**Background**

Rehabilitation clinics want people with weak or paralysed legs to stand up and walk during therapy. We build specialist rehabilitation equipment, sold and serviced by dealers. We need a powered lower-body walking exoskeleton. It is worn over clothes, and the wearer balances on two forearm crutches supplied with it.

We have our own machining, sewing and electronics assembly. Suppliers cast, forge, mould, print, cut and fold sheet, draw tube, coat and heat-treat.

**Goals**

- Help a wearer of up to 100 kg to rise from a chair: 87 N m at each hip and 111 N m at each knee.
- Walk at 1.5 km/h.
- Hips move from 15° extension to 110° flexion, knees from straight to 110°.
- Fit 400 to 460 mm from hip to knee, 380 to 460 mm from knee to ankle, and hips 370 to 440 mm wide. A therapist changes these without tools.
- Let the wearer slide in from a wheelchair: with the machine seated, each leg opens sideways by 40°.
- Let a therapist up to 1.5 m away start steps and stop the machine.
- Run for one hour on 48 V batteries, which are changed without tools.

**Constraints**

- 80 machines a year, at a build cost of about €25,000, for a clinic price near €80,000.
- At most 25 kg with batteries, crutches not counted.
- At most 700 mm wide at the widest hip setting, feet straight ahead, crutches not counted.
- If power fails, the knees must hold their full rising load.
- Dealers adjust wearing parts with hand tools.
- Indoor use on dry, level floors at 10 to 30 °C; no washing down.
- IEC 60601-1 and IEC 80601-2-78 apply.

---

**What the joints must deliver**

Rising from a chair sets the torque: 87 N m at a hip, 111 N m at a knee. Walking sets the speed. At 1.5 km/h a 0.45 m step takes 1.1 s. If the leg swings for 0.8 s of it, the knee folds by 60° and opens again at a mean of 150°/s, with a peak half as fast again, near 225°/s. I size one drive for the knee's torque and the hip's travel, and use its motor, carriage, ropes and drum four times, in hip and knee housings. That gives 320 like sets a year, which serves the cost aim.

**Keeping the drive inside the width**

The obvious layout puts motor and reducer across the joint. At the widest setting the knee plane lies 246 mm from the middle. Half a link (7.5 mm), some 30 mm of gear and 87 mm of motor, brake and encoder reach 370 mm, so the machine is 740 mm wide. That breaks the limit, and four precision reducers strain the budget.

I lay the motor along the limb instead. It turns a ball screw in a box 40 mm wide. A crank on the nut would be simple, but the hip turns through 155°. With the crank centred, its lever falls to cos 77.5°, or 22%, at both ends. Steel ropes from the nut's carriage to a drum of 42 mm radius keep the lever constant.

**From motor to drum**

One turn of the drum takes 2π × 42 / 3 = 88 turns of the 3 mm lead screw. A frameless 50 mm motor gives 0.6 N m rated and 1.7 N m peak. At 85% efficiency the joint gets 44 N m continuously and 127 N m at peak. At 3,500 rpm it turns at 238°/s.

At 111 N m the ropes pull with 111 / 0.042 = 2,640 N. Two 2.5 mm ropes, each doubled into a long eye, share this over four falls of 660 N. Each rope breaks at 5.5 kN, so the factor is 8, and about 7 with the preload that remains. A turning thimble evens out each pair of falls. At 4.4 rope diameters across it weakens them; a pull test must show by how much. The single tails flex the joint; disc springs pressed by 0.35 mm at 1,150 N/mm keep 400 N in each.

The upper sheave turns the pull back on itself, so its two needle bearings carry about 3 kN each, preload included, against 9 kN at rest. At peak the screw sees about 3 kN and is rated for 5 kN. In rising, two angular-contact bearings press this thrust against the motor can. Four M4 screws hold the can on a block, with about 760 N each, and the block's tenons bear in slots in housing and cover.

The sheaves are only 16 rope diameters across, because the box has no room for more. I accept the ropes as wearing parts. If one parts, the other holds with a factor of about 4, but it is just as worn, so a bending test must set the hours after which dealers renew both. Each tail's nut can be reached with the drum guard off, through the housing's mouth.

**Staying up without power**

Each of the four motors carries a spring-applied brake of 1.5 N m. Through the ratio it holds 132 N m. Brakes at the knees alone would leave the wearer to steady the trunk on the crutches. Half-way up from a chair, arms can't be relied on against 87 N m at each hip, so the hips have the knees' brake. With longer screws and shrouds, that costs 0.77 kg in all and 30 mm of length on each hip drive. The ropes' interval and the excess mass still hold up the machine's release, and the model that follows isn't thinned yet.

**Getting in and fitting the wearer**

A sideways hinge behind the pelvis would have to swing the hip drive as well. I put it 85 mm below the hip pivot, so the drive stays beside the torso and only the leg opens, by 45°. A screw with an 11 mm pin locks it straight.

Thigh and shank are telescopes with pin holes every 15 mm. Hip to knee runs from 390 to 495 mm, knee to ankle from 345 to 495 mm. Two slides in a pelvic beam set the hips in 12 mm steps. Knurled screws lock them all: the pin sets the step, the shoulder clamps out the play. Toe angle is a clamp, since it is set once for each wearer and may need a key.

**An ankle without a motor**

Driven ankles would add two more drives to a machine that must stay light. Two die springs of 123 N/mm work against each other, 36 mm before and behind the pivot: 2 × 123 × 36² gives 5.6 N m a degree. Each is pressed by 6.5 mm, and 10° takes 6.3 mm, so neither comes loose at the middle setting. Trimmed by 5°, one goes 3 mm slack at the far stop, but its cap's pilot holds it. At 10° the 24 × 4 mm lower tube bends with 56 N m, or 51 MPa. With wearer and machine over the toe sensor, 135 mm ahead, the stop takes over and the tube sees 172 N m, or 158 MPa, under a third of its yield. Its lock holes lie at the sides, near the neutral axis.

**Metal, nylon and cloth at 80 a year**

Drive housings, links and leg tubes are aluminium 7075-T6, for strength at low mass. Housings are milled from plate in two set-ups, open on one side and closed by a cover. Only the pivot locates the cover closely; the sheave pins have clearance, so the two halves don't fight.

Spine rails and most sheet-metal parts use 6061 or 5052. Flat parts are laser-cut, and some are bent. Sheaves are 42CrMo4, to bear the ropes.

Motor shrouds, caps and cases are printed in PA12. Most of them occur once in a machine, so each mould would make only 80 pieces a year. Printing also gives the slots that let out the motors' heat; with no washing down, the shrouds can stay open. Straps and pads are cut flat and sewn.

Motors, ball screws, brakes, encoders, bearings, die springs, cells and buckles are bought.

**Backpack, cables and stopping**

Servo boards at the joints would thin the cables, but put heat and mass on moving legs. All four sit in the backpack, on a ribbed aluminium panel meant to cool them without a fan. A braided harness crosses the front of each hip and makes a loop outside the thigh, which takes up the 105 mm of length setting. Every motor, brake and encoder has its own keyed plug.

The therapist holds a controller on a coiled cord. Radio would free the hand, but a cut cord can stop the machine directly. The yellow key or the mushroom button clears a hardware latch, and only the green key sets it again. Once it is cleared, all four brakes drop without firmware.

**Building and servicing it**

Each drive is built on its open housing: spindle, sheaves and stop go in together, then the drum, then the cover. The backpack frame and boards come next, then hips and legs. The foot sensors' leads go in before the soles, the other harnesses while shrouds and backpack are open. Shrouds, covers, batteries and textiles close it.

**Check against the brief**

- Rising torque: met by motors and ropes, 127 N m at peak against 111 and 87. It exceeds the continuous 44 N m, so repeated rising needs a heat test. Strength under a 100 kg wearer is to be load-tested.
- Walking pace: to be tested. The drives' 238°/s is only 6% above the estimated peak. Speed on nearly empty cells must be worked out; if it's short, the motors need a faster winding.
- Joint travel: met, hip 20° back and 135° forward against 15° and 110°, knee 0 to 130° against 110°.
- Fit without tools: met; the hip pads stand 358 to 454 mm apart against 370 to 440; thigh 390 to 495 against 400 to 460, shank 345 to 495 against 380 to 460.
- Entry: met, 45° against 40°.
- Therapist's reach: met, the cord draws out to 2 m against 1.5 m. Starting steps is to be tested.
- One hour: two packs of 48 V and 5 Ah hold 480 Wh, a mean of 480 W; to be tested. Captive thumb screws free them without tools.
- Mass: missed. The parts add up to about 29.6 kg, to be confirmed on the scales. Foot plates, drive housings and spine rails must be thinned as far as the load test allows, but housings and rails are down to walls of about 3 mm already, so most of the 4.6 kg excess will stay: would the buyer accept it?
- Width: met, 634 mm over the swing-out knobs against 700.
- Power failure: met, the brakes hold 132 N m at each knee against 111, and as much at each hip against 87.
- Dealer service: met for rope tension, with a thin 7 mm box spanner. Renewing the ropes means taking drum and spindle out of the housing, which is to be tried with hand tools. Other ankle stiffness takes other springs.
- Indoor use: vents and bearing seals suit dry rooms; nothing is watertight. The heat of motors and panel at 30 °C is to be worked out, then tested.
- Standards: to be tested.
- Cost: not costed; parts and hours must be priced against €25,000 before release. The common drive, bought motors and screws, and mould-free covers serve it.

design.py (build123d, millimetres) builds the pieces and their assembly, and ends with product, the parts list, where each made piece names the folder of its shop programs. Its other words: bodies: what moves as one, the first standing still; joins: how the copies of a body hold; joints: a tree, each at 0 in the pose drawn; stops: copies that meet at the end of a range; couples: gears, screws, belts and cables; springs: their two ends; cables: drawn only; order: each copy with the way it comes from, and how far; show: about six seconds of the product at work; beside: lies by the product; carries: the load of its use; yearly: how many are made in a year; spec: the ratings, loads, sizes and flows of such a product; drives: what moves each axis; balances: it walks, flies, swims or balances; harnesses: wires and cables with their ends, holds and runs, cut to length. Part 1 of 6:

FILE: design.py
"""Powered lower-body gait trainer: a backpack, two legs with driven hips and knees, sprung ankles, and two crutches."""

import functools
import math

from build123d import *


# ---- Skeleton. The wearer looks toward -y; the left side is +x.
HIP_X = 218  # hip planes, at the narrowest setting
LEG_X = 198  # planes of knees, shanks and ankles
HIP_Z = 985
KNEE_Z = 520
ANKLE_Z = 85
SWING_DROP = 85  # hip pivot to swing-out hinge
THIGH_Y = -10  # the thigh tube lies ahead of the pivots
HIP_TILT = 45  # the hip drives lean backward
HIP_RANGE = (-20, 135)
KNEE_RANGE = (0, 130)
ANKLE_RANGE = (-10, 10)
SWING_RANGE = (-2, 45)
TWIST_RANGE = (-5, 30)
WIDTH_RANGE = (0, 48)
THIGH_RANGE = (-75, 30)
SHANK_RANGE = (-90, 60)
SIDES = {"left": 1, "right": -1}

# ---- Fits and fasteners
LEAD_IN = 0.5
PRESS, DOWEL_PRESS = 0.06, 0.02  # interference of a pressed shaft, and of an m6 dowel or a drawn cup
SEAT_PRESS, JOURNAL_PRESS, JOURNAL_SLIP = 0.01, 0.01, 0.01  # bearing seats M7, tight journals m5, sliding journals g5
SLIP, PIN_SLIP, ROD_SLIP = 0.04, 0.02, 0.05  # clearance of a pilot or a bonded seat, of a disc on its dowel, and of a bonded rod or pin
PLAY = 0.1  # each side of a tongue in a fork
PITCH = {3: 0.5, 4: 0.7, 5: 0.8, 6: 1, 8: 1.25, 10: 1.5, 16: 2, 18: 1}  # M18 is fine; all machine screws go in with medium thread locker
CLEAR = {3: 3.4, 4: 4.5, 5: 5.5, 6: 6.6, 8: 9}
CAP_HEAD = {3: 5.5, 4: 7, 5: 8.5, 6: 10}  # ISO 4762
DRILL_POINT = 140
TAPPING_D, TAPPING_PILOT, TAPPING_HEAD = 2.9, 2.3, 5.5

# ---- Drive, alike at hips and knees. Its frame: the pivot is the x axis, the ball screw runs along z at -y.
DRIVE_RANGE = {"hip": HIP_RANGE, "knee": KNEE_RANGE}
DRUM_R, SHEAVE_R = 42, 20  # to the middle of the ropes: 34 and 16 rope diameters across
SCREW_Y, SHEAVE_Y, SHEAVE_Z = -68, -49, {"lower": 43, "upper": 211}
# Drawn cup needle bearings, two in each sheave: bore, outside, width, needles. HK1015 bears 9 kN at rest, three times its load in rising; HK0810 bears 3.95 kN.
NEEDLE_BEARINGS, NEEDLE_D, NEEDLE_CUP_WALL = {"upper": (10, 14, 15, 18), "lower": (8, 12, 10, 15)}, 1.5, 0.5
SHEAVE_PIN, SHEAVE_HUB = {run: sizes[0] for run, sizes in NEEDLE_BEARINGS.items()}, {"upper": 19, "lower": 15}
SHEAVE_PIN_SEAT, SHEAVE_PIN_SLIP = {"upper": 8, "lower": 6}, 0.08  # holes for the pins' stepped ends, and their clearance
SHEAVE_WINDOWS = {"upper": (13.3, 6, 10), "lower": (12.3, 8, 7)}  # circle, size and number of the holes that lighten the rims
# On each side of the screw runs a pre-stretched, galvanised 7 x 49 rope that breaks at 5.5 kN, swaged into a long eye. The eye's two falls are the upper run, which extends the joint and
# so lifts the wearer: the four falls have a factor of 7.3 in rising and 6.6 at the motor's peak, and either side holds alone. The tail is the lower run, which flexes it.
ROPE_D, GROOVE_W, FLANGE_H, FLANGE_T = 2.5, 2.7, 1, 0.6
ROPE_X, ROPE_Y = {"upper": (10.4, 13.6), "lower": (14.3,)}, SHEAVE_Y - SHEAVE_R - SCREW_Y  # on the sheaves, from the screw
DRUM_X, DRUM_LAND_R = {"upper": (6.9, 9.6), "lower": (14,)}, 41.5  # the falls lie close together, between the link and a flange
FERRULE_D, FERRULE_L = 5, 16  # the oval sleeve that closes the eye lies in the carriage
THIMBLE_R, THIMBLE_X, THIMBLE_AT = 5.5, 8.3, (22, 220)  # the eye's thimble turns on a dowel of the link, and evens out the two falls; radius and angle
STUD_M, STUD_BARREL, STUD_FLATS, STUD_L, STUD_AT = 4, 15, 4.5, 42, (21, -26)  # swaged on the tail, with 9 of take-up
STUD_BRIDGE, BRIDGE_TOP, STUD_HOLE, STUD_RECESS = (0, -7), -38, 4.3, 3  # the stud's seat in the drum, and the recess that its barrel draws into
TENSIONER, TENSIONER_PAIRS, TENSIONER_FREE, TENSIONER_L = (10, 4.2, 0.6), 5, 7.25, 6.9  # nested pairs of disc springs under the stud's nut keep 400 N in the rope
STUD_TILT = 3  # it goes past the horn aslant, within the play of its hole
HORN_R, HORN_AT = 10, 31.8  # the bends that lead the rope in from the drum's rim
HORN_ANGLE = {"upper": 184, "lower": 360 + math.degrees(math.asin((STUD_AT[1] + HORN_R) / HORN_AT))}
GUARD_ANGLES, GUARD_WALL, GUARD_CHORD = (194, 320), 2, -32.5  # closes the drum's notch, so that only a round rim turns in the housing's mouth
DISC_ANGLE = {kind: 150 - flexed for kind, (_, flexed) in DRIVE_RANGE.items()}  # when standing; hips and knees take the same ropes
LINK_T, LINK_R, ARM_T, DISC_T = 11, 44, 15, 10.5
GUARD_X, GUARD_W = 11.8, 8  # it passes beside the link's arm
DISC_PIN_R, DISC_PIN_D, DISC_PIN_ANGLE = 30, 6, 65
WINDOW_R, WINDOW_D, WINDOW_ANGLES = 26, 16, (31, 99, 141)
DISC_SCREW_ANGLES, DISC_SCREW_SUNK = (350, 175), 3.5
SHAFT_D, SHAFT_COLLAR, SHAFT_BORE, SHAFT_BORE_L, DISC_LEAD = 22, 24, 15, 42, 1.6
MAGNET_D, MAGNET_T = 6, 2.5
PIVOT_BEARING = (20, 37, 9)  # 6904
THRUST_BEARING = (10, 26, 8)  # 7000
TAIL_BEARING = (8, 16, 5)  # 688

BOX_HALF, ROOM_HALF, BOX_WALL = 20, 16.5, 3
BOX_DEPTH, BOX_BOTTOM, BOX_TOP, BOX_CHAMFER = 62, 6, 253, 19
BOX_FRONT, BOX_BACK = SCREW_Y - BOX_DEPTH / 2, SCREW_Y + BOX_DEPTH / 2
CHEEK_R, DRUM_ROOM_R = 49, 45.5
BOSS_D, BOSS_TOP, BOSS_LIP_D = 50, 27, 33
CORNER_R = 4.5  # inside corners
ROOM_BACK, ROOM_FLOOR, SHEAVE_ROOM_R, SHOULDER_Z = -29, 19.5, 22.5, 236
ROPE_WAY = ((-46, ROOM_FLOOR), (-44, 8))  # the floor's edge, where the falls come down to the drum
KNEE_BACK, KNEE_BAY_TOP = 13, 225
KNEE_NOSE = ((-66, BOX_BOTTOM), (-66, -34, 34), (-6, -48))
KNEE_NOSE_POCKET = ((-33, 4), (-63, 4, 5), (-61.5, -14, 5), (-33, -14))
KNEE_STRIP, KNEE_STRIP_DEPTH, SIGHT_HOLE = (-12, 66, 150), 1, (3.5, -3)  # a sunk strip along the inner side's rear edge, whose holes show the thigh tube's end
# Where the links swing. At full extension 25 mm stay open for a finger between link and mouth; the stops are inside the box.
KNEE_MOUTH = ((0, 0), (-70, -44), (-70, -70), (70, -70), (70, 81), (-18, 7), (-18, 0))
HIP_MOUTH = ((0, BOX_BOTTOM), (-70, BOX_BOTTOM), (-80, -70), (70, -70), (70, 34), (0, 34))
KNEE_COVER_SCREWS = ((-50, -21), (-54, 12), (4, 53), (-17, 50))
HIP_BACK = -23
HIP_GUSSET = ((-16, 165, 8), (-16, 91, 20), (14, 45))
HIP_GUSSET_POCKET = ((-36, 60), (-2, 60, 5), (-36, 112))
HIP_LUG_Y, HIP_LUG_Z = -111, (104, 160)
HIP_COVER_SCREWS = ((-22, 132), (-104, 132), (1, 53), (-54, 12.5))
HIP_BOLTS = [(y, z) for y in (-22.5, -104) for z in (112, 152)]  # M6
CAP_T, CAP_SCREW_R, CAP_FLOOR = 6, 21.8, 2.5
JOINT_ENCODER = (35, 3.5)

SCREW_D, SCREW_LEAD, SCREW_END, SCREW_SHOULDER, SCREW_WAY = 12, 3, 21, 13, 13.5
NUT_D, NUT_L, NUT_FLATS, NUT_M, NUT_NOSE = 21, 26, 19, 18, 10  # its threaded nose is screwed into the carriage from below
NUT_THREAD, NUT_HOLE = NUT_NOSE + 1.5, NUT_NOSE + 3.5  # with the run-out of the tap
CARRIAGE_HALF, CARRIAGE_BACK, CARRIAGE_L = 16, 11, 24
CARRIAGE_BOSS, CARRIAGE_NOSE, NOSE_BACK = (11.5, 8), (8, 32), 8.5  # half width and length of the ends that pass between the sheaves' rims
CARRIAGE_Z = {kind: 184 - DRUM_R * math.radians(flexed) for kind, (_, flexed) in DRIVE_RANGE.items()}  # its middle, when standing
GUIDE_Y, GUIDE_D, GUIDE_BUSH = -18.5, 6, (8, 20)  # from the screw
GUIDE_Z, GUIDE_BLOCK, GUIDE_SEAT = (54, 200), 12, 7  # faces of the two rod blocks
SCREW_BUFFER = (16, 26, 4)  # under the thrust block; the carriage's nose meets it 1.4 degrees past full flexion
STOP_PAD = (13, 22, 4)  # round the screw's end; the nut meets it 1.2 degrees past full extension
STOP_POST_L = round(DRUM_R * math.radians(HIP_RANGE[1] - HIP_RANGE[0] - KNEE_RANGE[1]), 1)  # raises the pad to the knee's shorter stroke
BLOCK_H, BLOCK_LIP_D, BLOCK_BORE = 20, 21, 15  # thrust block
BLOCK_SCREW_Y, BLOCK_SCREW_Z = 20, -6.5
BLOCK_TENON, TENON_SLOT = (36, 10, 1.5), 54  # on each side; it takes the thrust, and is free to slide along its slot in housing or cover
CAN_D, CAN_FLOOR, CAN_SPIGOT, CAN_H, CAN_SCREW = 55, 4, 1.3, 45, 12  # heights from here on are above the box
THRUST_SHIM = 0.2  # picked at assembly from 0.1 to 0.54, so that the can's spigot nips the bearings' outer rings by 0.02 at most
THRUST_SUNK = CAN_SPIGOT + THRUST_SHIM
STATOR_D, STATOR_BORE, STACK_Z, STACK_L, END_WINDING, STATOR_RIM = 50, 35, 9, 20, 4, 1.6
ROTOR_BORE, AIR_GAP, HUB_COLLAR = 26, 0.6, 29
BELL_PLUG, BELL_FLANGE, BELL_SCREW_R = 8, 2, 21
BELL_SCREW_ANGLES = (45, 165, 285)
BELL_TOP = CAN_H + BELL_FLANGE
BRAKE_D, BRAKE_L, BRAKE_DISC = 54, {"hip": 30, "knee": 30}, (34, 4, 9)
ENCODER_D, ENCODER_H, ENCODER_FLANGE, ENCODER_WHEEL = 30, 10, (50, 2), (22, 1, 6)
LEAD_ANGLE, LEAD_Z, LEAD_HOLE = -35, 30, 11  # where the motor's leads leave
JOURNAL_FLAT = 3.5

SHROUD_R, SHROUD_WALL, SHROUD_CROWN, SHROUD_TAPER = 34.5, 2, 20, 0.3
SHROUD_TOP = {"hip": 358, "knee": 358}  # the knee's dome passes under the hip's cheek with the thigh at its shortest and turned fully out
SHROUD_CHEEK = ((19, 172), (SHROUD_R, 222, 150))  # it runs out on the sides of the box
VENT_W, VENT_PITCH, VENT_FIRST, VENTS = 3, 8, 262, {"hip": 8, "knee": 8}
CHEEK_VENT_FIRST, CHEEK_VENTS, DOME_VENTS = 212, 4, (330, 338)
HOOD_T, HOOD_Z = 6, (178, 256)  # raised cap on the front of the box
FIN_X, FIN_Y, FIN_Z = 43, (-33, -8), {"hip": 228, "knee": 178}  # where the harness goes in
FIN_HOLE, FIN_HOLE_D = (34, -21), 12
SHROUD_SCREW_Z, DOME_SCREW = (192, BOX_TOP + CAN_H - BELL_PLUG / 2), 11  # the last lies so far under the dome, and joins the halves

MOTOR_RATED, MOTOR_PEAK, MOTOR_RPM, EFFICIENCY = 0.6, 1.7, 3500, 0.85
RATIO = 2 * math.pi * DRUM_R / SCREW_LEAD  # 88 : 1

# ---- Hip link and swing-out knuckle; the knuckle's frame lies on its hinge, with +x outward
ARM_HALF, EYE_R, EYE_FLAT, SWING_PIN = 10, 20, 18.5, 10
ARM_GUSSET = ((-29, -30), (THIGH_Y - ARM_HALF, -57, 25))  # widens the arm forward into the link
ARM_ROOT_R, ARM_RUN_OUT_R = 12, 6  # behind the arm, and where its thicker part meets the link's faces
ARM_RUN_OUTS = ((180, 1 - STUD_BRIDGE[1]), (270, -STUD_AT[1]))  # angle on the drum disc, and distance from the pivot
SWING_STOP_R, SWING_STOP_D, SWING_STOP_ANGLE = 12, 5, 248.5
KNUCKLE_HALF, KNUCKLE_BOTTOM, KNUCKLE_SEAT, KNUCKLE_WEB = 15.5, -58, 36, (21, 36)
KNUCKLE_TUBE_X = LEG_X - HIP_X
KNUCKLE_SIDE = ((KNUCKLE_WEB[1], 11.5, 2), (23.5, 11.5), (KNUCKLE_WEB[0], 9, 4.5), (12, 9, 6), (8, 13, 5), (-12, 13, 10), (-19, -19, 6), (-45, -22, 4), (-45, KNUCKLE_BOTTOM, 4),
                (5, KNUCKLE_BOTTOM, 4), (12, -33, 20), (KNUCKLE_WEB[1], -15, 8))
COTTER_Z, COTTER_GROOVE, SLIT = -31, (5, 1.5), 3.2  # the upper clamp screw lies in a groove of the thigh tube: slackened, the leg turns but can't drop
KNUCKLE_CLAMPS = ((KNUCKLE_TUBE_X - 14.3, COTTER_Z), (KNUCKLE_TUBE_X - 18.5, -49))
# Knurled lock screws, whose pin locks a setting and whose shoulder clamps the play out: thread, its length, pin, its length, knob
LOCK = LOCK_M, LOCK_REACH, LOCK_PIN, LOCK_PIN_L, LOCK_KNOB = 10, 10.5, 6, 5.5, 20
SWING_LOCK = SWING_LOCK_M, SWING_LOCK_REACH, SWING_LOCK_PIN, SWING_LOCK_PIN_L, SWING_LOCK_KNOB = 16, KNUCKLE_WEB[1] - EYE_FLAT, 11, 10, 22
LOCKS, KNOB_H, PIN_FILLET = {"Lock screw": LOCK, "Swing lock screw": SWING_LOCK}, 12, {"Lock screw": 0, "Swing lock screw": 0.8}
LOCK_PITCH = 15  # steps of the length settings
KEY_M, KEY_SLOT, KEY_DEPTH = 5, 5.1, 2.5  # the screw that keys a telescope and ends its travel, and its blind keyway

# ---- Thigh; heights are above the knee
TUBE_D, THIGH_WALL, THIGH_TUBE_Z = 25, 4, 135
THIGH_TUBE_L = HIP_Z - SWING_DROP + KNUCKLE_BOTTOM + KNUCKLE_SEAT - KNEE_Z - THIGH_TUBE_Z
SLEEVE_FRONT, SLEEVE_Z, THIGH_LOCK_Z = -27, 155, 190
SLEEVE_SCREWS = {(y, z): length for y, length in ((-23, 10), (6, 12)) for z in (163, 217)}
KNEE_BAY = ((-8, 57, 5), (-4, 58.5, 5), (KNEE_BACK - BOX_WALL, 58.5, 5))  # room for the tube's end
COLLAR_H, COLLAR_PAD, COLLAR_PIN = 20, (-33, 17), 6
COLLAR_Z = THIGH_TUBE_Z + THIGH_TUBE_L - KNUCKLE_SEAT - PLAY - COLLAR_H / 2
COLLAR_SCREW_Y, COLLAR_CLAMP_Y = 11, 19
TWIST_STOP_R, TWIST_STOP_D = 19, 4
CABLE_LUG, FORK_TIE = (37, -16), (21, 21)  # for the harness ties
THIGH_TILT = 12  # the cuff falls toward the wearer's middle
TAPE_T = 1.5  # hook tape, and loop tape
THIGH_T, THIGH_R, THIGH_SIDE, THIGH_FRONT, TONGUE_T = 6, 64, 56, 28, 2  # thickness, outer radius and straights of the rigid arm; the short strap on its front end
THIGH_REAR = THIGH_FRONT / 2 + TONGUE_T + 2 * TAPE_T
FRONT_RIVETS, REAR_RIVETS = [[("hole", 4.2, ahead, aside) for aside in (-12, 12)] for ahead in (16, 10)]
THIGH_BRACKET = (8, (-21, 21), 8, (("hole", CLEAR[6], 10, -COLLAR_SCREW_Y), ("hole", CLEAR[6], 10, COLLAR_SCREW_Y), ("flat", 40), ("bend", -THIGH_TILT, 24),
                                  ("hole", 5.2, 24, -10), ("hole", 5.2, 24, 10), ("flat", 44)))
THIGH_SHELL = (THIGH_T, (-23, 23), 6, (*FRONT_RIVETS, ("flat", THIGH_FRONT), ("bend", 30, THIGH_R - THIGH_T), ("hole", 5.2, THIGH_SIDE / 2 - 10, 0), ("hole", 5.2, THIGH_SIDE / 2 + 10, 0), ("flat", THIGH_SIDE),
                                     ("bend", 90, THIGH_R - THIGH_T), *REAR_RIVETS, ("flat", THIGH_REAR)))
THIGH_PAD = (8, (-30, 30), 5, (("flat", THIGH_FRONT + 8), ("bend", 30, THIGH_R - THIGH_T - 8), ("flat", THIGH_SIDE), ("bend", 90, THIGH_R - THIGH_T - 8), ("flat", THIGH_REAR + 8)))
# The strap comes round the thigh from behind and closes on the tongue: 560 round as drawn, with 130 of overlap, and 520 to 630 in all
THIGH_STRAP = (4, (-27, 27), 4, (*REAR_RIVETS, ("flat", THIGH_REAR), ("bend", 90, THIGH_R), ("flat", THIGH_SIDE + THIGH_FRONT * math.cos(math.radians(30))),
                                ("bend", 150, THIGH_R + TONGUE_T + 2 * TAPE_T), ("flat", 8)))
THIGH_TONGUE = (TONGUE_T, (-25, 25), 3, (("flat", 4), ("bend", 110, THIGH_R), *FRONT_RIVETS, ("flat", THIGH_FRONT)))
THIGH_HOOKS, THIGH_LOOPS = [(TAPE_T, (-25, 25), 3, (("flat", 4), ("bend", 110, THIGH_R + TONGUE_T + k * TAPE_T), ("flat", 4))) for k in (0, 1)]
HIP_PAD = (88, 6)

# ---- Shank; heights are above the floor
SHANK_ARM_HALF, SOCKET_HALF, SOCKET_Z, SOCKET_DEPTH, SOCKET_PIN_Z = 15.5, 19, (-103, -63), 36, -76  # below the knee
SHANK_D, SHANK_WALL, SHANK_END_Z, SHANK_LOCK_Z = 30, 2.9, 240, 255
LOWER_D, LOWER_WALL, LOWER_L = 24, 4, 238
SHANK_COLLAR_H, SHANK_KEY_X, CROSS_PIN = 24, -20, 5
CUFF_Z, CUFF_X, CUFF_FRONT, CUFF_R, CUFF_FLAT, CUFF_H = 388, -93, -66, 45, 36, 132
CUFF_ARM_H, CUFF_ARM_T, CUFF_SCREW = 18, 12, 9
CUFF_BOSS_H, CUFF_CLAMP_Y, CUFF_CLAMP_Z = 36, 21, (-9, 9)
DOG_SCREW = (8, 10, 5.5, 2)  # ISO 4028: thread, length, dog, its length; it keys the cuff arm to the tube
DOG_X = SHANK_D / 2 + DOG_SCREW[1] - DOG_SCREW[3]
SHIN_STRAP_Z, SHIN_RIVET = 36, (12, 11)  # the rivets' places along a side and across a strap
SHIN_RIVETS = [(SHIN_RIVET[0], up * SHIN_STRAP_Z + s * SHIN_RIVET[1]) for up in (-1, 1) for s in (-1, 1)]
SHIN_SHELL = (2.5, (-CUFF_H / 2, CUFF_H / 2), 10, (("flat", 24), ("bend", 90, CUFF_R), *[("hole", 5.5, CUFF_FLAT / 2 + s * CUFF_SCREW, 0) for s in (-1, 1)], ("flat", CUFF_FLAT),
                                                  ("bend", 90, CUFF_R), *[("hole", 4.2, *p) for p in SHIN_RIVETS], ("flat", 24)))
SHIN_PAD = (8, (-CUFF_H / 2 - 4, CUFF_H / 2 + 4), 14, (("flat", 30), ("bend", 90, CUFF_R - 8), ("hole", 11, CUFF_FLAT / 2 - CUFF_SCREW, 0),
                                                       ("hole", 11, CUFF_FLAT / 2 + CUFF_SCREW, 0), ("flat", CUFF_FLAT), ("bend", 90, CUFF_R - 8), ("flat", 30)))
SHIN_R = CUFF_R + SHIN_SHELL[0]
# Each strap is riveted to the shell's outer side, and closes on its inner side and front, with 120 of overlap
SHIN_STRAP = (4, (-26, 26), 4, (("flat", 6), ("bend", 90, SHIN_R), *[("hole", 4.2, SHIN_RIVET[0], s * SHIN_RIVET[1]) for s in (-1, 1)], ("flat", 34), ("bend", 90, SHIN_R),
                               ("flat", CUFF_FLAT + 2 * TAPE_T), ("bend", 90, SHIN_R), ("flat", 34), ("bend", 90, SHIN_R + 2 * TAPE_T), ("flat", 28)))
SHIN_HOOKS, SHIN_LOOPS = [(TAPE_T, (-25, 25), 3, (("flat", 22), ("bend", 90, SHIN_R + k * TAPE_T), ("flat", 22))) for k in (0, 1)]

# ---- Ankle and foot; the frame lies under the left ankle's pivot
TONGUE_HALF, FORK_HALF, FORK_L, FORK_BASE, ANKLE_PIN = 8, 15, 52, 13, 10
ANKLE_STOP_R, ANKLE_STOP_D = 24, 6
ANKLE_SOCKET, ANKLE_SOCKET_Z, ANKLE_SEAT = 15.5, (19, 55), 32
ROCKER_Z, SPRING_Y = (2, 18), 36
SPRING_D, SPRING_BORE, SPRING_FREE, SPRING_L, SPRING_SEAT = 25, 12.5, 64, 57.5, 7  # ISO 10243 heavy die springs, 123 N/mm: the pair gives 5.6 N m a degree
ADJUSTER_M, ADJUSTER_L, WHEEL_D, WHEEL_T = 8, 46, 30, 13
BALL_D, BALL_L = 7.8, 5.5  # the adjuster's greased ball end: the spring's cap swivels on it, and 0.8 N m turns it under the preload
SPRING_CAP_T, SPRING_PILOT, BALL_SEAT = 4, (11, 14), 8
SOLE_T, MIDSOLE_T, PLATE_T, TREAD_T, TREAD_Y = 3, 4, 7, 3, -95  # the tread lies in a step of the plate
PLATE_TOP = SOLE_T + MIDSOLE_T + PLATE_T
SPRING_Z = PLATE_TOP + FORK_BASE - SPRING_SEAT
FOOT_X = -78
FOOT_EDGE = ((-35, 88, 34), (-122, 88, 40), (-128, -40, 200), (-140, -140, 120), (-122, -215, 42), (-42, -215, 45), (-18, -145, 90), (-22, -80, 20), (18, -54, 10), (18, 54, 10), (-30, 54, 2))
FORK_SCREWS = [(x, y) for x in (-8, 8) for y in (-15, 15)]
PLATE_POCKETS, PLATE_POCKET_DEPTH = ((-100, -58, -50, -9), (-100, -58, 9, 26), (-104, -56, 63, 79)), 4
SENSOR_Y, SENSOR_D, SENSOR_WAY = (45, -135), 26, 7
BINDING_W, BINDING_Y, BINDING_SCREWS = 92, -5, [(x, y) for x in (-30, 30) for y in (-20, 20)]
INSTEP_RIVET, INSTEP_SLANT, INSTEP_H, INSTEP_R = (16, -33), 35, 66, 27  # the strap leans forward from its rivets, over the instep
BINDING = (2, (-38, 18), 12, (("hole", 4.2, 46 - INSTEP_RIVET[0], INSTEP_RIVET[1]), ("flat", 46, (-48, 40)), ("bend", 90, 4), *[("hole", CLEAR[4], BINDING_W / 2 + x, y) for x, y in BINDING_SCREWS],
                            ("flat", BINDING_W), ("bend", 90, 4), ("hole", 4.2, *INSTEP_RIVET), ("flat", 46, (-38, 18))))
HEEL_SLIT = ((1, -35), (1, -30), (7, -4, 5), (-7, -4, 5), (-1, -30), (-1, -35))  # it spares the tendon
HEEL_CUP = (2, (-14, 14), 8, (("flat", 44, (-34, 14)), ("bend", 90, 40), ("hole", HEEL_SLIT, BINDING_W / 2 - 38, 0), ("flat", BINDING_W - 76), ("bend", 90, 40), ("flat", 44, (-14, 14))))

# ---- Webbing and buckles. A strap ends in a bight: round a buckle's bar, and back onto itself.
WEB_T, WEB_EDGES, BAR_R, BAR_PITCH, BUCKLE_LIP, BUCKLE_HALF = 1.5, (-12.5, 12.5), 2, 10, 14, (13, 16.5)
BIGHT = (("bend", -220, BAR_R), ("flat", 4.2), ("bend", 40, WEB_T))
TAB_L = 26
SEAM, HEM = (1.2, 0.3), 5  # width and depth of the furrow that stitching draws into padded cloth, and its distance from a bound edge
WEBBING_TAB = (WEB_T, WEB_EDGES, 0, (("flat", TAB_L), *BIGHT, ("flat", 19)))  # both legs are bar-tacked down
INSTEP_STRAP = (3, (-17, 17), 6, (("hole", 4.2, 10, 0), ("flat", 10 + INSTEP_H - INSTEP_R), ("bend", 90, INSTEP_R), ("flat", TAB_L + BAR_PITCH + BUCKLE_LIP)))
INSTEP_WEBBING = (WEB_T, WEB_EDGES, 3, (("hole", 4.2, 10, 0), ("flat", 13 + INSTEP_H - INSTEP_R), ("bend", 90, INSTEP_R), ("flat", BUCKLE_LIP), *BIGHT, ("flat", 40)))

# ---- Backpack frame, in the product's frame
BACK_Y, BACK_T = 125.5, 2
YOKE_T, YOKE_Z, YOKE_WINDOW = 3, (1432, 1532), (44, 66, 1504, 1522)
SPINE_FRONT, SPINE_REAR, SPINE_HALF, SPINE_Z = BACK_Y + BACK_T, 180, 100, (950, 1480)
RAIL_T, RAIL_WEB, HIP_EXIT_WEB = 12, 3, 2.2
RAIL_X, RAIL_Y = SPINE_HALF - RAIL_T / 2, 154
RAIL_POCKETS = ((1106, 1200), (1244, 1330), (1350, 1420))
RAIL_CHANNEL = (143, 161, 1180, 1461)  # joins the pockets, between the screws
BACK_SCREWS, YOKE_SCREWS = (960, 1098, 1215, 1340, 1424), (1441, 1466)
RAIL_FRONT_SCREWS = BACK_SCREWS + YOKE_SCREWS
LEG_EXIT, HIP_EXIT = (152, 1140), (160, 977)  # (y, z) where the harnesses leave a rail
PANEL_T, PANEL_TOP, PANEL_SCREWS = 2.5, 1216, (960, 1098, 1207)
SEAM_SCREWS, SEAM_LUG = [(x, PANEL_TOP + 6) for x in (-35, 35)], 12  # they hold the rear plate's lower edge
RIB_W, RIB_H, RIB_PITCH, RIBS, RIB_Z = 2.5, 5, 9.5, 17, (975, 1196)
REAR_T, REAR_SCREWS, REAR_HOLE = 2, (1340, 1460), (0, 1422)
BOARD_T, BOARD_LIFT, BOARD_POST, STANDOFF_L = 1.6, 3.5, 6.5, 6
CLINCH_HOLE = {3: 4.2, 4: 7.1}  # self-clinching nuts and stand-offs
SERVO_BOARD, SERVO_X, SERVO_Z = (82, 66), 43.5, {"hip": 1106, "knee": 1177}
HEAT_PAD, HEAT_PAD_GAP, HEAT_PAD_Y = (56, 14, 0.5), 0.4, 13  # under the bridge transistors
POWER_BOARD, POWER_Z = (150, 84), 1280
COMPUTER_BOARD, COMPUTER_Z = (84, 64), 1376
BOARD_HOLE, BOARD_MARGIN = 3.2, 4
COVER_EDGE, COVER_H, COVER_WALL, COVER_DRAFT = ((50, 1312, 24), (70, 1400, 60), (70, 1442, 12)), 26, 2, 12
COVER_SCREWS, COVER_SCREW_SUNK = [(x, z) for x in (-49, 49) for z in (1371, 1424)], 5
COVER_FIELD, FIELD_H, BADGE, NAME_PLATE = (-37, 37, 1333, 1429, 7), 2, (52, 1392), (66, 12, 1345)
FLAP, FLAP_AT = (15, 20, 1), (-48, 1393)  # over the way for a service lead to the computer
FLAP_RIM, FLAP_CATCH, FLAP_BARB = 2, 8, 0.4
FLAP_EAR = 10  # for its screw
FLAP_SCREW = (FLAP_AT[0], FLAP_AT[1] + (FLAP[1] + FLAP_EAR) / 2)
CORD_NOTCH_X = 12
SOUND_SLOTS = [x for x in range(-28, 29, 8) if x != CORD_NOTCH_X]  # in the bottom wall, where no drip gets in
GRAB_Y, GRAB_T, GRAB_W, GRAB_EDGE_R, GRAB_Z, POST_D = 212, 14, 20, 4, (1232, 1432), 11
GRAB_CORNER_R = 18
GRAB_FLUTE = (9, 10)  # width and depth; it lightens the inner side of each bar
TOP_CAP_H, SWITCH_D, SWITCH_L, LABEL = 20, 16, 28, (44, 13, 2, 16, 171)
SWITCH_AT = {"Stop switch": (32, 146), "Main switch": (-30, RAIL_Y)}
MUSHROOM, MUSHROOM_COLLAR = (30, 14, 27), (20, 5)  # emergency stop for a 16 mm hole, IEC 60947-5-5: head, its height and its top; collar
BOTTOM_CAP_T, BOTTOM_LIP = 4.5, (2, 4)
BEAM_Z, BEAM_HALF, BEAM_WALL, BEAM_BACK, BEAM_LUG = 1032, 180, 6, 4, 34
SLIDE_W, SLIDE_H, SLIDE_X, SLIDE_FLOOR = 24, 44, (62, 189), 6
SLIDE_Y = SPINE_FRONT + PLAY + SLIDE_W / 2
BEAM_REAR = SPINE_FRONT + SLIDE_W + 2 * PLAY + BEAM_BACK
BEAM_LOCK_Y = SLIDE_Y + SLIDE_W / 2 + LOCK_REACH
BEAM_SCREW_X, BEAM_SCREW_Z, BEAM_PAD_W = (112, 170), 28.5, 48
BEAM_EAR, EAR_SCREW_Z = (16, 12, 56), 49  # width, thickness and top of the ear that takes the upper screw into the rail, clear of its notch
NOTCH_R = 7
KEEPER_X, KEEPER_T = (104, BEAM_HALF), 3  # closes the slide's channel
WIDTH_LOCK_X, WIDTH_LOCK_Z, WIDTH_KEY_Z, WIDTH_PITCH = 152, -8, 9, 12
FLANGE_X, SLIDE_SCREW_Z = 186, 12

BATTERY_X, BATTERY_Y, BATTERY_Z, BATTERY_WALL, BATTERY_BEVEL = 168, (124, 186), (1162, 1478), 2, 7
BATTERY_HEEL, BATTERY_LID, BATTERY_RECESS = 30, 3, (14, 26, 3, 122, 1340)
LID_LIP, CELL_RIBS = (1.5, 3), (20, 134, 248)  # the lid's lips go into the case, whose ribs bed the cells
CELL_BLOCK, CELL_Z = (52, 56, 268), 1196  # 26 cells 18650 in four tiers
BATTERY_PEGS, PEG_D, PEG_L, SOCKET_Z_AT, SOCKET_D, SOCKET_L = (1260, 1405), 10, 16, 1372, 18, 14  # the pegs lead the plug by 4
BATTERY_SCREWS = [(y, z) for y in (136, 174) for z in (1171, 1470)]
PLUG_L, CONTACT_D, CONTACT_Y = 15, 3.5, (-3.5, 3.5)
LIVE_CONTACT, CONTACT_SUNK = 4.8, 3  # the battery's contacts are sleeves, sunk in their plug; the pins are the robot's
LATCH_H, LATCH_T = 44, 4
LATCH_SLEEVE, THUMB_THREAD = (6.4, 9, 10), (-6, -14)  # shank, body and height of the sleeve that keeps the thumb screw

# ---- Hand controller; z = 0 is its face
REMOTE_EDGE = ((0, -25, 300), (80, -32, 40), (106, -26, 22), (106, 26, 22), (80, 32, 40), (0, 25, 300))
REMOTE_T, REMOTE_SEAM, REMOTE_WALL, REMOTE_ROUND = 27, -11, 2, 6
REMOTE_AT, REMOTE_TILT = (0, 243, 1494), 35
DISPLAY, DISPLAY_X, DISPLAY_VIEW, BEZEL = (104, 34, 7), -16, (98, 30), 1.2
REMOTE_BOARD, REMOTE_BOARD_Z = (192, 36), -10.5
REMOTE_FOAM, KEY_CUSHION = 2, 8  # soft foam under the keys and round the display, squeezed by a quarter, takes up the case's scatter
REMOTE_SCREWS = [(x, y) for x in (-78, 78) for y in (-13.5, 13.5)]
KEYS = {"Grey arrow": ((58, 13), (58, -13)), "Grey key": ((45, -13),), "Orange arrow": ((45, 0), (71, 0)), "Green key": ((58, 0),), "Yellow key": ((90, 0),)}
KEY_D, KEY_FLANGE, KEY_GAP, KEY_Z, KEY_DISH, KEY_TRAVEL = 10, 12.4, 0.3, (-4, 2), (10, 16), 0.3
KEY_CAPS = {"Grey arrow": ((-4.5, -4.5, 1.5), (2, -4.5, 2), (6.5, 0, 1.5), (2, 4.5, 2), (-4.5, 4.5, 1.5)),
            "Orange arrow": ((-4.5, -5, 1.5), (4.5, -5, 4.9), (4.5, 5, 4.9), (-4.5, 5, 1.5)),
            "Green key": ((0, -5.8, 1.5), (5, -2.9, 1.5), (5, 2.9, 1.5), (0, 5.8, 1.5), (-5, 2.9, 1.5), (-5, -2.9, 1.5))}  # the other keys are round
CORD_D, CORD_Z, RELIEF, CORD_BOSS = 4, -18, (9, 30), (13, 6)
CRADLE_HALF, CRADLE_LEDGE, CRADLE_SCREWS = 45, 8, [(x, 1462) for x in (-30, 30)]
DOCK_MAGNET, STRIKE_DISC, DOCK_X = (12, 3), (12, 1.5), (-34, 34)

# ---- Harness for the wearer
PAD_Z = 1250
BACK_FOAM = (164, 500, 8)
PAD_ANCHORS = [(x, z) for x in (-66, 66) for z in (1085, 1190)]  # screws under the cushions take the belly flaps' pull
WIDE_WASHER = (4.3, 12, 1)  # ISO 7093
BACK_PAD = (4, (-190, 60), 12, (("flat", 48, (-250, 255)), ("bend", 35, 20), *[("hole", CLEAR[4], BACK_FOAM[0] / 2 + x, z - PAD_Z) for x, z in PAD_ANCHORS], ("flat", BACK_FOAM[0]),
                               ("bend", 35, 20), ("flat", 48, (-190, 60))))
BACK_SEAMS = (50, 225)  # two down the pad, from one across its top
CUSHION, CUSHION_Z, CUSHION_SEAMS = (160, 86, 20), (1058, 1165), (-34, 34)
SEAT_FLAP, SEAT_FLAP_T = ((70, 900, 60), (160, 918, 30), (150, 990, 25), (80, 996, 8), (80, 1014, 4)), 4
FLAP_LOOP = (2, (-10, 10), 0, (("flat", 24), ("turn", 180, 45), ("flat", 24)))
BELT_EDGES, LOOP_PITCH = (-25, 25), 12
SIDE_WEBBING = (WEB_T, WEB_EDGES, 0, (("flat", 42), *BIGHT, ("flat", 35)))  # both legs are sewn to a wing of the back pad, and hold a belt's loop
WRAP_Z, WRAP_T, WRAP_R, WRAP_FACET, WRAP_SIDE = 1138, 4, 40, 34, {"left": 74, "right": 67}
WRAP_FRONT = (("bend", 30, WRAP_R), ("flat", WRAP_FACET, (-120, 104)), ("bend", 30, WRAP_R), ("flat", WRAP_FACET, (-137, 94)), ("bend", 30, WRAP_R), ("flat", 70, (-168, 90)), ("flat", 70, (-138, 90)))
BELLY_TAPE, BELLY_TAPE_Z = (130, 50, TAPE_T), (1045, 1115, 1185)  # the left flap closes on the right one
# Each belt is sewn to the side of a belly flap, runs back through a loop on the back pad, and forward again to its pull ring. Pulled, it draws the flap
# up to 60 toward the frame with twice the hand's force; its hook tape then holds on the left flap, whose face is loop cloth.
BELT_BEND = ("bend", -30, WRAP_R + WRAP_T + WEB_T)
BELT = (WEB_T, BELT_EDGES, 6, (("flat", 86), ("bend", 55, 30), ("flat", 9), *BIGHT, ("flat", 2.5), ("bend", -55, 30 + WEB_T), ("flat", 87),
                               BELT_BEND, ("flat", WRAP_FACET), BELT_BEND, ("flat", WRAP_FACET), BELT_BEND, ("flat", 66)))
BELT_TAPE, BELT_Z, RING_X, RING = (64, 48, TAPE_T), (1053, 1165), 37, (30, 38)
STRAP_AT, STRAP_R, STRAP_T, STRAP_FOAM = (150, -120, 1362), 89, 4, 6
STRAP_CHEST = (("turn", -22, 60), ("flat", 24), ("turn", 22, 60), ("flat", 32))
SHOULDER_STRAP = (STRAP_T, (-27, 27), 14, (("flat", 38), *STRAP_CHEST, ("bend", 110, STRAP_R), ("flat", 52)))
SHOULDER_PAD = (STRAP_FOAM, (-26, 26), 5, (("flat", 8), *STRAP_CHEST, ("bend", 110, STRAP_R - STRAP_FOAM), ("flat", 24)))
STRAP_PIPING = (3, (-5, 5), 0, (("flat", 3), *STRAP_CHEST, ("bend", 85, STRAP_R + STRAP_T), ("flat", 3)))  # the rail of the chest strap
STRAP_SLEEVE = (2, (-27, 27), 0, (("flat", 2), ("bend", 19, STRAP_R + STRAP_T), ("flat", 2)))  # over the piping's upper end
TOP_SLANT, TOP_BUCKLE_IN, LOWER_SLANT, LOWER_BUCKLE_Z = 22, 6, 45, 1365  # all webbing is straight; it changes its way by lying aslant over a bend
TOP_WEBBING = (WEB_T, WEB_EDGES, 0, (("hole", 4.2, 11, 0), ("hole", 4.2, 27, 0), ("flat", 38), ("bend", 70, 15, TOP_SLANT), ("flat", 90), *BIGHT, ("flat", 45)))
LOWER_WEBBING = (WEB_T, WEB_EDGES, 0, (("flat", 112), ("bend", -30, 20, -LOWER_SLANT), ("flat", 41), ("bend", 120, 8, -LOWER_SLANT), ("flat", 28), *BIGHT, ("flat", 50)))  # its tail hangs free
CHEST_BUCKLE = (9, 39)  # its mouth and its fixed bar
CHEST_STRAP = (WEB_T, WEB_EDGES, 3, (("flat", 106), *BIGHT, ("flat", 25)))  # the end is sewn down
CHEST_PULL = (WEB_T, WEB_EDGES, 3, (("flat", 106), *BIGHT, ("flat", 22), ("bend", 180, WEB_T, -45), ("flat", 80)))  # its tail flops over, and hangs

# ---- Forearm crutch, along z from the middle of its tip
CRUTCH_TIP, CRUTCH_HAND = (781, -360), (420, -110, 888)
CRUTCH_TIP_R, CRUTCH_D, CRUTCH_WALL, CRUTCH_LOWER = 19, 22, 1.4, (19, 1.5, 620)
CRUTCH_JOINT, CRUTCH_BEND, CRUTCH_BEND_R, CRUTCH_ANGLE, CRUTCH_FOREARM = 470, 995, 100, 14, 225
CRUTCH_BUTTON, CRUTCH_HOLES, CRUTCH_PITCH, CRUTCH_PIN = 570, (-3, 5), 25, 6
GRIP_Z, GRIP_D, GRIP_L, GRIP_TURN = 962, 34, 125, 25
GRIP_SOCKET, GRIP_SHOULDER, GRIP_DIMPLES = (28, 52), 22, range(36, 101, 16)
GRIP_CORE = (24, 20, 95)  # outside, bore and reach of the arm inside the grip
ARM_CUFF = (96, 42, 4)
RUBBER_FIT = 0.97  # tip and collar are stretched on

# ---- Wiring
TIE_MOUNT, TIE_FLOOR = (14, 9, 5), 1.8
TIES = {"knee": ((SCREW_Y + FIN_HOLE[1], 166), (-66, 140), (0, 80)), "hip": ((-29, 114),)}  # on the covers
PLATE_TIES = {"stop switch": (30, 1385), "main switch": (-30, 1385), "computer": (-12, 1362)}
PAST_KNEE_BOARD = {"left supply": (23.5, 137.5), "left bus": (-5, 143), "right supply": (-63.5, 137.5), "right bus": (-70.5, 137.5)}  # (x, y) of the hip boards' leads
BUNDLE = {"leg": 9.2, "knee": 8.4, "hip": 7, "sensors": 3.2, "foot": 2.6, "computer": 3, "switch": 2.8}
# Strain relief bushings: panel hole, across its flats, thickest panel, head, head's height, length, cord
LEG_BUSHING, HIP_BUSHING = (15.9, 14.3, 3.2, 18.9, 8, 20, BUNDLE["leg"]), (12, 10.8, 2.4, 15, 6.4, 16, BUNDLE["hip"])
MOTOR_PLUG_R, MOTOR_PLUG_Z, FOOT_PLUG_Z, FOOT_PLUG_TIES = 22, 8.5, 320, 38  # beside the motor's encoder, and behind the shank
COIL_R, COIL_PITCH = 6, 5.5
COIL_PATH = ((166, 227, 1455), (186, 215, 1370), (165, 203, 1290), (110, 199, 1262), (55, 199, 1268))
CORD_END_Z, CORD_STOP = 1322, (8, 6)  # a collar behind the rear cover's wall takes the cord's pull

X, Y, Z = Vector(1, 0, 0), Vector(0, 1, 0), Vector(0, 0, 1)
ACROSS = {"x": (Plane.YZ, X), "y": (Plane.XZ, Y), "z": (Plane.XY, Z)}


def tight(dowel):
    return dowel - DOWEL_PRESS


def polar(r, angle, u=0, v=0):
    return u + r * math.cos(math.radians(angle)), v + r * math.sin(math.radians(angle))


def at(point=(0, 0, 0), z=Z, x=None):
    """The place at a point whose own z (and x) point the given ways."""
    return Plane(point, x_dir=X if x is None and abs(Vector(z).X) < 1e-9 else x, z_dir=z).location


def outline(*corners):
    """A face through corners (u, v) or (u, v, radius)."""
    points, marks = [Vector(*c[:2]) for c in corners], []
    for k, (corner, p) in enumerate(zip(corners, points)):
        back, on = (points[k - 1] - p).normalized(), (points[(k + 1) % len(points)] - p).normalized()
        if len(corner) < 3 or not corner[2]:
            marks.append([p])
            continue
        half, r = math.acos(back.dot(on)) / 2, corner[2]
        marks.append([p + back * (r / math.tan(half)), p + (back + on).normalized() * (r / math.sin(half) - r), p + on * (r / math.tan(half))])
    edges = []
    for mark, following in zip(marks, marks[1:] + marks[:1]):
        if len(mark) == 3:
            edges.append(Edge.make_three_point_arc(*mark))
        if (mark[-1] - following[0]).length > 1e-6:
            edges.append(Edge.make_line(mark[-1], following[0]))
    face = Face(Wire(edges))
    return face if face.normal_at().Z > 0 else -face


def both_sides(*corners):
    """An outline that is symmetric about u = 0, from its half."""
    return outline(*corners, *[(-c[0], *c[1:]) for c in reversed(corners) if c[0]])


def oblong(u0, u1, v0, v1, r=0):
    return outline((u0, v0, r), (u1, v0, r), (u1, v1, r), (u0, v1, r))


def around(u, v, r=0, u0=0, v0=0):
    return oblong(u0 - u / 2, u0 + u / 2, v0 - v / 2, v0 + v / 2, r)


def disc(d, u=0, v=0):
    return Face(Wire.make_circle(d / 2, Plane((u, v, 0))))


def arc_slot(r, first, last, width):
    with BuildSketch() as slot:
        SlotArc(Edge.make_circle(r, start_angle=first, end_angle=last), width)
    face = slot.face()
    return face if face.normal_at().Z > 0 else -face


def blended(shape, r, *near):
    """The face with its corners nearest to the given points rounded."""
    face = shape.face()
    return face.fillet_2d(r, [face.vertices().sort_by_distance((*p, 0))[0] for p in near])


def pad(faces, axis, start, end, mode=Mode.ADD):
    """Extrudes sketches along an axis: (y, z) along x, (x, z) along y, (x, y) along z."""
    plane, way = ACROSS[axis]
    faces = [f for shape in (faces if isinstance(faces, list) else [faces]) for f in shape.faces()]
    extrude([Pos(way * min(start, end)) * (plane * f) for f in faces], amount=abs(end - start), dir=way, mode=mode)


def pocket(faces, axis, start, end):
    pad(faces, axis, start, end, Mode.SUBTRACT)


def turned(*corners, mode=Mode.ADD):
    """Revolves a half section (r, z) about z."""
    revolve(Plane.XZ * outline(*corners), Axis.Z, mode=mode)


def cut_round(points, out, section):
    tool = Solid.revolve(Plane.XZ * outline(*section), 360, Axis.Z)
    with Locations(*[at(p, out) for p in points]):
        add(tool, mode=Mode.SUBTRACT)


def holes(points, out, d, depth, lead=0):
    """Holes from points on a face that looks toward out."""
    mouth = [(d / 2 + lead, 0), (d / 2, -lead)] if lead else [(d / 2, 0)]
    cut_round(points, out, [(0, 0), *mouth, (d / 2, -depth), (0, -depth)])


def tapped(points, out, m, depth):
    """Blind threads, drilled three pitches deeper."""
    core, floor = round(m - PITCH[m], 2) / 2, depth + 3 * PITCH[m]
    tip = floor + core / math.tan(math.radians(DRILL_POINT / 2))
    cut_round(points, out, [(0, 0), (m / 2, 0), (m / 2, -depth), (core, -depth), (core, -floor), (0, -tip)])


def countersunk(points, out, m, depth):
    """Seats for ISO 10642 heads."""
    holes(points, out, CLEAR[m], depth, lead=1.12 * m - CLEAR[m] / 2)


def counterbored(points, out, m, depth, sunk):
    """Seats for ISO 4762 heads."""
    r, head = CLEAR[m] / 2, (CAP_HEAD[m] + 1) / 2
    cut_round(points, out, [(0, 0), (head, 0), (head, -sunk), (r, -sunk), (r, -depth), (0, -depth)])


def other_hand(part):
    with BuildPart() as piece:
        add(part)
        mirror(about=Plane.YZ, mode=Mode.REPLACE)
    return piece.part


def sleeve(bore, outside, length, start=0):
    with BuildPart() as piece:
        pad(disc(outside) - disc(bore) if bore else disc(outside), "z", start, start + length)
    return piece.part


# A strip of sheet, webbing or padding is (thickness, (one edge, other edge), corner radius, steps). It starts along +x, on z = 0:
# ("flat", length[, edges at its end]), ("bend", degrees up, inside radius[, degrees that it lies aslant]), ("turn", degrees left in its plane, radius), ("hole", d or corners, ahead, aside).
def k_factor(radius, thick):
    return 0.38 if radius <= thick else 0.43 if radius <= 3 * thick else 0.5


def allowance(bend, thick):
    """The length that a bend takes, square to its line."""
    return math.radians(abs(bend[1])) * (bend[2] + k_factor(bend[2], thick) * thick)


def slant(step):
    return step[3] if step[0] == "bend" and len(step) > 3 else 0


def walk(strip):
    """Each step of a strip with the place and the edges at its start; the strip's end comes last."""
    thick, edges, _, steps = strip
    place = Location()
    for step in steps:
        yield step, place, edges
        if step[0] == "flat":
            place, edges = place * Pos(step[1], 0, 0), step[2] if len(step) > 2 else edges
        elif step[0] == "turn":
            side = math.copysign(step[2], step[1])
            place = place * Pos(0, side, 0) * Rot(0, 0, step[1]) * Pos(0, -side, 0)
        elif step[0] == "bend":
            height = thick + step[2] if step[1] > 0 else -step[2]
            drift = -allowance(step, thick) * math.tan(math.radians(slant(step)))
            place = place * Rot(0, 0, slant(step)) * Pos(0, drift, height) * Rot(0, -step[1], 0) * Pos(0, 0, -height) * Rot(0, 0, -slant(step))
    yield ("end",), place, edges


def strip_holes(strip):
    return [place * Pos(*step[2:], 0) for step, place, _ in walk(strip) if step[0] == "hole"]


def middle_of(strip, flat):
    """The middle of a strip's first, second ... straight, on its underside."""
    return [place * Pos(step[1] / 2, 0, 0) for step, place, _ in walk(strip) if step[0] == "flat"][flat]


def start_of(strip, flat):
    return [place for step, place, _ in walk(strip) if step[0] == "flat"][flat]


def bight_of(strip):
    """Where the buckle lies that a strap runs through."""
    return next(place for step, place, _ in walk(strip) if step == BIGHT[0]) * Rot(180, 0, 0)


def slanted_bend(step, low, high, thick):
    """A straight strip winds round such a bend on a helix."""
    _, angle, radius, aslant = step
    height, lean = thick + radius if angle > 0 else -radius, math.radians(aslant)
    drift, section = -allowance(step, thick) * math.tan(lean), Plane.YZ * oblong(low / math.cos(lean), high / math.cos(lean), 0, thick)
    stations = [Pos(0, drift * k / 12, height) * Rot(0, -angle * k / 12, 0) * Pos(0, 0, -height) * section.outer_wire() for k in range(13)]
    return Rot(0, 0, aslant) * Solid.make_loft(stations)

def strip_lengths(strip, band, depth, corner=0, short=0):
    """The solids of a band along a strip, so deep from its underside and so short of its ends; band gives its edges from the strip's."""
    thick, stages = strip[0], [s for s in walk(strip) if s[0][0] != "hole"]
    for k, ((step, place, edges), (following, _, ends)) in enumerate(zip(stages, stages[1:])):
        (low, high), ends = band(*edges), band(*ends)
        section = Plane.YZ * oblong(low, high, 0, depth)
        if step[0] == "flat":
            first, last = k == 0, k == len(stages) - 2
            start, end, (before, after) = short * first, step[1] - short * last, [math.tan(math.radians(slant(s))) for s in (stages[k - 1][0], following)]
            corners = [(start - low * before, low, corner * first), *[(end - v * after, v, corner * last) for v in ends], (start - high * before, high, corner * first)]
            yield place * Solid.extrude(outline(*corners), Z * depth)
        elif step[0] == "turn":
            yield place * Solid.revolve(section, abs(step[1]), Axis((0, math.copysign(step[2], step[1]), 0), Z * step[1]))
        elif slant(step):
            yield place * slanted_bend(step, low, high, thick)
        else:
            yield place * Solid.revolve(section, abs(step[1]), Axis((0, 0, thick + step[2] if step[1] > 0 else -step[2]), Y * -step[1]))


def formed(strip, hem=0, quilted=()):
    """hem: how far from each edge a seam runs along the underside; quilted: the straights that have one across their middle."""
    thick, _, corner, _ = strip
    half, depth = SEAM[0] / 2, SEAM[1]
    with BuildPart() as piece:
        for part in strip_lengths(strip, lambda low, high: (low, high), thick, corner):
            add(part)
        if hem:
            for band in (lambda low, _: (low + hem - half, low + hem + half), lambda _, high: (high - hem - half, high - hem + half)):
                add(list(strip_lengths(strip, band, depth, short=hem)), mode=Mode.SUBTRACT)
        for flat in quilted:
            add(middle_of(strip, flat) * Solid.extrude(around(2 * half, 1000), Z * depth), mode=Mode.SUBTRACT)
        for step, place, _ in walk(strip):
            if step[0] == "hole":
                shape = outline(*step[1]) if isinstance(step[1], tuple) else disc(step[1])
                add(place * Pos(*step[2:]) * Solid.extrude(shape, Z * thick), mode=Mode.SUBTRACT)
    return piece.part


def seam_round(face, hem, z):
    """The seam of a bound edge, sunk into the top of a flat pad."""
    outer, inner = [Face(face.outer_wire().offset_2d(s * SEAM[0] / 2 - hem)) for s in (1, -1)]
    pocket(outer - inner, "z", z - SEAM[1], z)


# ---- Standard parts
def hexagon(across_flats):
    return outline(*[polar(across_flats / math.sqrt(3), a) for a in range(0, 360, 60)])


def screw(m, length, head, key, top):
    with BuildPart() as piece:
        turned((0, -length), (0.4 * m, -length), (m / 2, 0.1 * m - length), *head, (0, top))
        pocket(hexagon(key), "z", top - 0.45 * m, top)
    return piece.part


def make_cap_screw(m, length):
    r = CAP_HEAD[m] / 2
    return screw(m, length, [(m / 2, 0), (r, 0), (r, 0.9 * m), (r - 0.1 * m, m)], 0.8 * m, m)


def make_countersunk_screw(m, length):
    return screw(m, length, [(m / 2, -0.62 * m), (1.12 * m, 0)], 0.62 * m, 0)


def make_button_screw(m, length):
    return screw(m, length, [(m / 2, 0), (0.95 * m, 0), (0.95 * m, 0.08 * m), (0.75 * m, 0.36 * m), (0.4 * m, 0.55 * m)], 0.62 * m, 0.55 * m)


def make_set_screw(m, length):
    return screw(m, length, [(m / 2, 0)], m / 2, 0)


def make_dog_screw():
    m, length, dog, reach = DOG_SCREW
    with BuildPart() as piece:
        add(make_set_screw(m, length - reach))
        pad(disc(dog), "z", -length, reach - length)
    return piece.part


def make_tapping_screw(d, length):
    return screw(d, length, [(d / 2, 0), (TAPPING_HEAD / 2, 0), (TAPPING_HEAD / 2, 1.4), (1.8, 2.4)], 2, 2.4)


def make_dowel(d, length):
    with BuildPart() as piece:
        pad(disc(d), "z", 0, length)
        chamfer(piece.edges().filter_by(GeomType.CIRCLE), 0.3)
    return piece.part


def make_nut(m, across_flats, height):
    with BuildPart() as piece:
        pad(hexagon(across_flats) - disc(m), "z", 0, height)
    return piece.part


# ---- Drive housings, with the cover toward +x
def housing_outline(kind):
    box = [(BOX_BACK, SHOULDER_Z, 6), (BOX_BACK, BOX_TOP), (BOX_FRONT, BOX_TOP), (BOX_FRONT, BOX_BOTTOM + BOX_CHAMFER, 4), (BOX_FRONT + BOX_CHAMFER, BOX_BOTTOM, 4)]
    if kind == "knee":
        side = outline(*box, (*KNEE_NOSE[0], 6), *KNEE_NOSE[1:], (KNEE_BACK, 0), (KNEE_BACK, KNEE_BAY_TOP, 2), (BOX_BACK + SHOULDER_Z - KNEE_BAY_TOP, KNEE_BAY_TOP, 6))
        return blended(side + disc(2 * CHEEK_R), 8, (KNEE_BACK, CHEEK_R))
    low, high = HIP_LUG_Z
    run = BOX_FRONT - HIP_LUG_Y
    lug = [(BOX_FRONT, high + run, 8), (HIP_LUG_Y, high, 6), (HIP_LUG_Y, low, 6), (BOX_FRONT, low - run, 8)]
    side = outline(*box[:3], *lug, *box[3:], (0, BOX_BOTTOM), *reversed(HIP_GUSSET), (HIP_BACK, high + run, 6), (HIP_BACK, SHOULDER_Z + BOX_BACK - HIP_BACK, 20))
    return blended(side + disc(2 * CHEEK_R), 8, (-CHEEK_R, BOX_BOTTOM), HIP_GUSSET[-1])


def side_screws(kind):
    """Where M4 screws go through both side walls into the blocks between them."""
    spots = [(SCREW_Y + s * BLOCK_SCREW_Y, BOX_TOP + BLOCK_SCREW_Z) for s in (-1, 1)] + [(SCREW_Y + GUIDE_Y, z + s * GUIDE_BLOCK / 2) for z, s in zip(GUIDE_Z, (-1, 1))]
    return spots + list(SLEEVE_SCREWS) * (kind == "knee")


def cover_screws(kind):
    return KNEE_COVER_SCREWS if kind == "knee" else HIP_COVER_SCREWS


def side_wall_features(kind, s):
    """Pivot boss, bearing seat, pin holes, slot and screw holes of the wall toward s * x. Only the pivot locates the cover closely."""
    _, seat, width = PIVOT_BEARING
    pad(disc(BOSS_D), "x", s * BOX_HALF, s * BOSS_TOP)
    holes([(s * ROOM_HALF, 0, 0)], X * -s, seat - SEAT_PRESS, width, LEAD_IN)
    holes([(s * BOSS_TOP, 0, 0)], X * s, BOSS_LIP_D, width)
    tapped([(s * BOSS_TOP, y, 0) for y in (-CAP_SCREW_R, CAP_SCREW_R)], X * s, 3, 6.5)
    for run, z in SHEAVE_Z.items():
        holes([(s * ROOM_HALF, SHEAVE_Y, z)], X * -s, SHEAVE_PIN_SEAT[run], BOX_HALF - ROOM_HALF, LEAD_IN)
    _, height, depth = BLOCK_TENON
    pocket(around(TENON_SLOT, height + PLAY, CORNER_R, SCREW_Y, BOX_TOP - BLOCK_H + (height - PLAY) / 2), "x", s * ROOM_HALF, s * (ROOM_HALF + depth + PLAY))
    holes([(s * BOX_HALF, *p) for p in [(SCREW_Y, SHROUD_SCREW_Z[0]), *(TIES[kind] if s > 0 else ())]], X * s, 3, BOX_HALF - ROOM_HALF)
    countersunk([(s * BOX_HALF, *p) for p in side_screws(kind)], X * s, 4, BOX_HALF - ROOM_HALF)


@functools.cache
def housing(kind):
    front, back, above = BOX_FRONT + BOX_WALL, BOX_BACK - BOX_WALL, BOX_TOP + 10
    corner, upper = BOX_BOTTOM + BOX_CHAMFER + 1, SHEAVE_Z["upper"]
    room = outline((back, above), (front, above), (front, corner, CORNER_R), (front + corner - ROOM_FLOOR, ROOM_FLOOR, CORNER_R), *ROPE_WAY, (ROOM_BACK, ROOM_FLOOR),
                   (ROOM_BACK, HIP_LUG_Z[1]), (SHEAVE_Y + SHEAVE_ROOM_R - PLAY, upper), (back, upper))
    wheels = [disc(2 * DRUM_ROOM_R), *[disc(2 * SHEAVE_ROOM_R, SHEAVE_Y, z) for z in SHEAVE_Z.values()]]
    mouth = outline(*(KNEE_MOUTH if kind == "knee" else HIP_MOUTH))
    with BuildPart() as piece:
        pad(housing_outline(kind), "x", -BOX_HALF, ROOM_HALF)
        pocket(room + wheels + mouth, "x", -ROOM_HALF, ROOM_HALF)
        if kind == "knee":
            pocket(outline(*KNEE_NOSE_POCKET), "x", -ROOM_HALF, ROOM_HALF)
            lip = [(SLEEVE_FRONT - PLAY, above), (SLEEVE_FRONT - PLAY, KNEE_BAY_TOP - 4), (back, upper)]
            bay = outline(*lip, (back, KNEE_BAY[0][1]), *KNEE_BAY, (KNEE_BACK - BOX_WALL, SLEEVE_Z), (KNEE_BACK + 5, SLEEVE_Z), (KNEE_BACK + 5, above))
            pocket(bay, "x", -ROOM_HALF, ROOM_HALF)
            edge, low, high = KNEE_STRIP
            pocket(oblong(edge, 2 * KNEE_BACK, low, high, 9), "x", -BOX_HALF, KNEE_STRIP_DEPTH - BOX_HALF)
            holes([(-ROOM_HALF, SIGHT_HOLE[1], z) for z in range(low + 12, high - 9, LOCK_PITCH)], X, SIGHT_HOLE[0], BOX_HALF - ROOM_HALF)
        else:
            pocket(outline(*HIP_GUSSET_POCKET), "x", -ROOM_HALF, ROOM_HALF)
            tapped([(-BOX_HALF, *p) for p in HIP_BOLTS], -X, 6, 15)
        side_wall_features(kind, -1)
        tapped([(ROOM_HALF, *p) for p in cover_screws(kind)], X, 4, 10)
    return piece.part


@functools.cache
def housing_cover(kind):
    with BuildPart() as piece:
        pad(housing_outline(kind), "x", ROOM_HALF, BOX_HALF)
        side_wall_features(kind, 1)
        countersunk([(BOX_HALF, *p) for p in cover_screws(kind)], X, 4, BOX_HALF - ROOM_HALF)
    return piece.part


def make_knee_housing_left():
    return housing("knee")


def make_knee_housing_right():
    return other_hand(housing("knee"))


def make_knee_cover_left():
    return housing_cover("knee")


def make_knee_cover_right():
    return other_hand(housing_cover("knee"))


def make_hip_housing_left():
    return other_hand(housing("hip"))


def make_hip_housing_right():
    return housing("hip")


def make_hip_cover_left():
    return other_hand(housing_cover("hip"))


def make_hip_cover_right():
    return housing_cover("hip")


def make_pivot_cap():
    d, t = JOINT_ENCODER
    with BuildPart() as piece:
        turned((0, 0), (BOSS_D / 2 + 1.5, 0), (BOSS_D / 2 + 1.5, CAP_T, 3), (0, CAP_T))
        pocket(disc(d + 0.4) + oblong(-3.5, 3.5, 0, BOSS_D), "z", 0, t)  # encoder and its plug
        counterbored([(x, 0, CAP_T) for x in (-CAP_SCREW_R, CAP_SCREW_R)], Z, 3, CAP_T, CAP_T - CAP_FLOOR)
    return piece.part
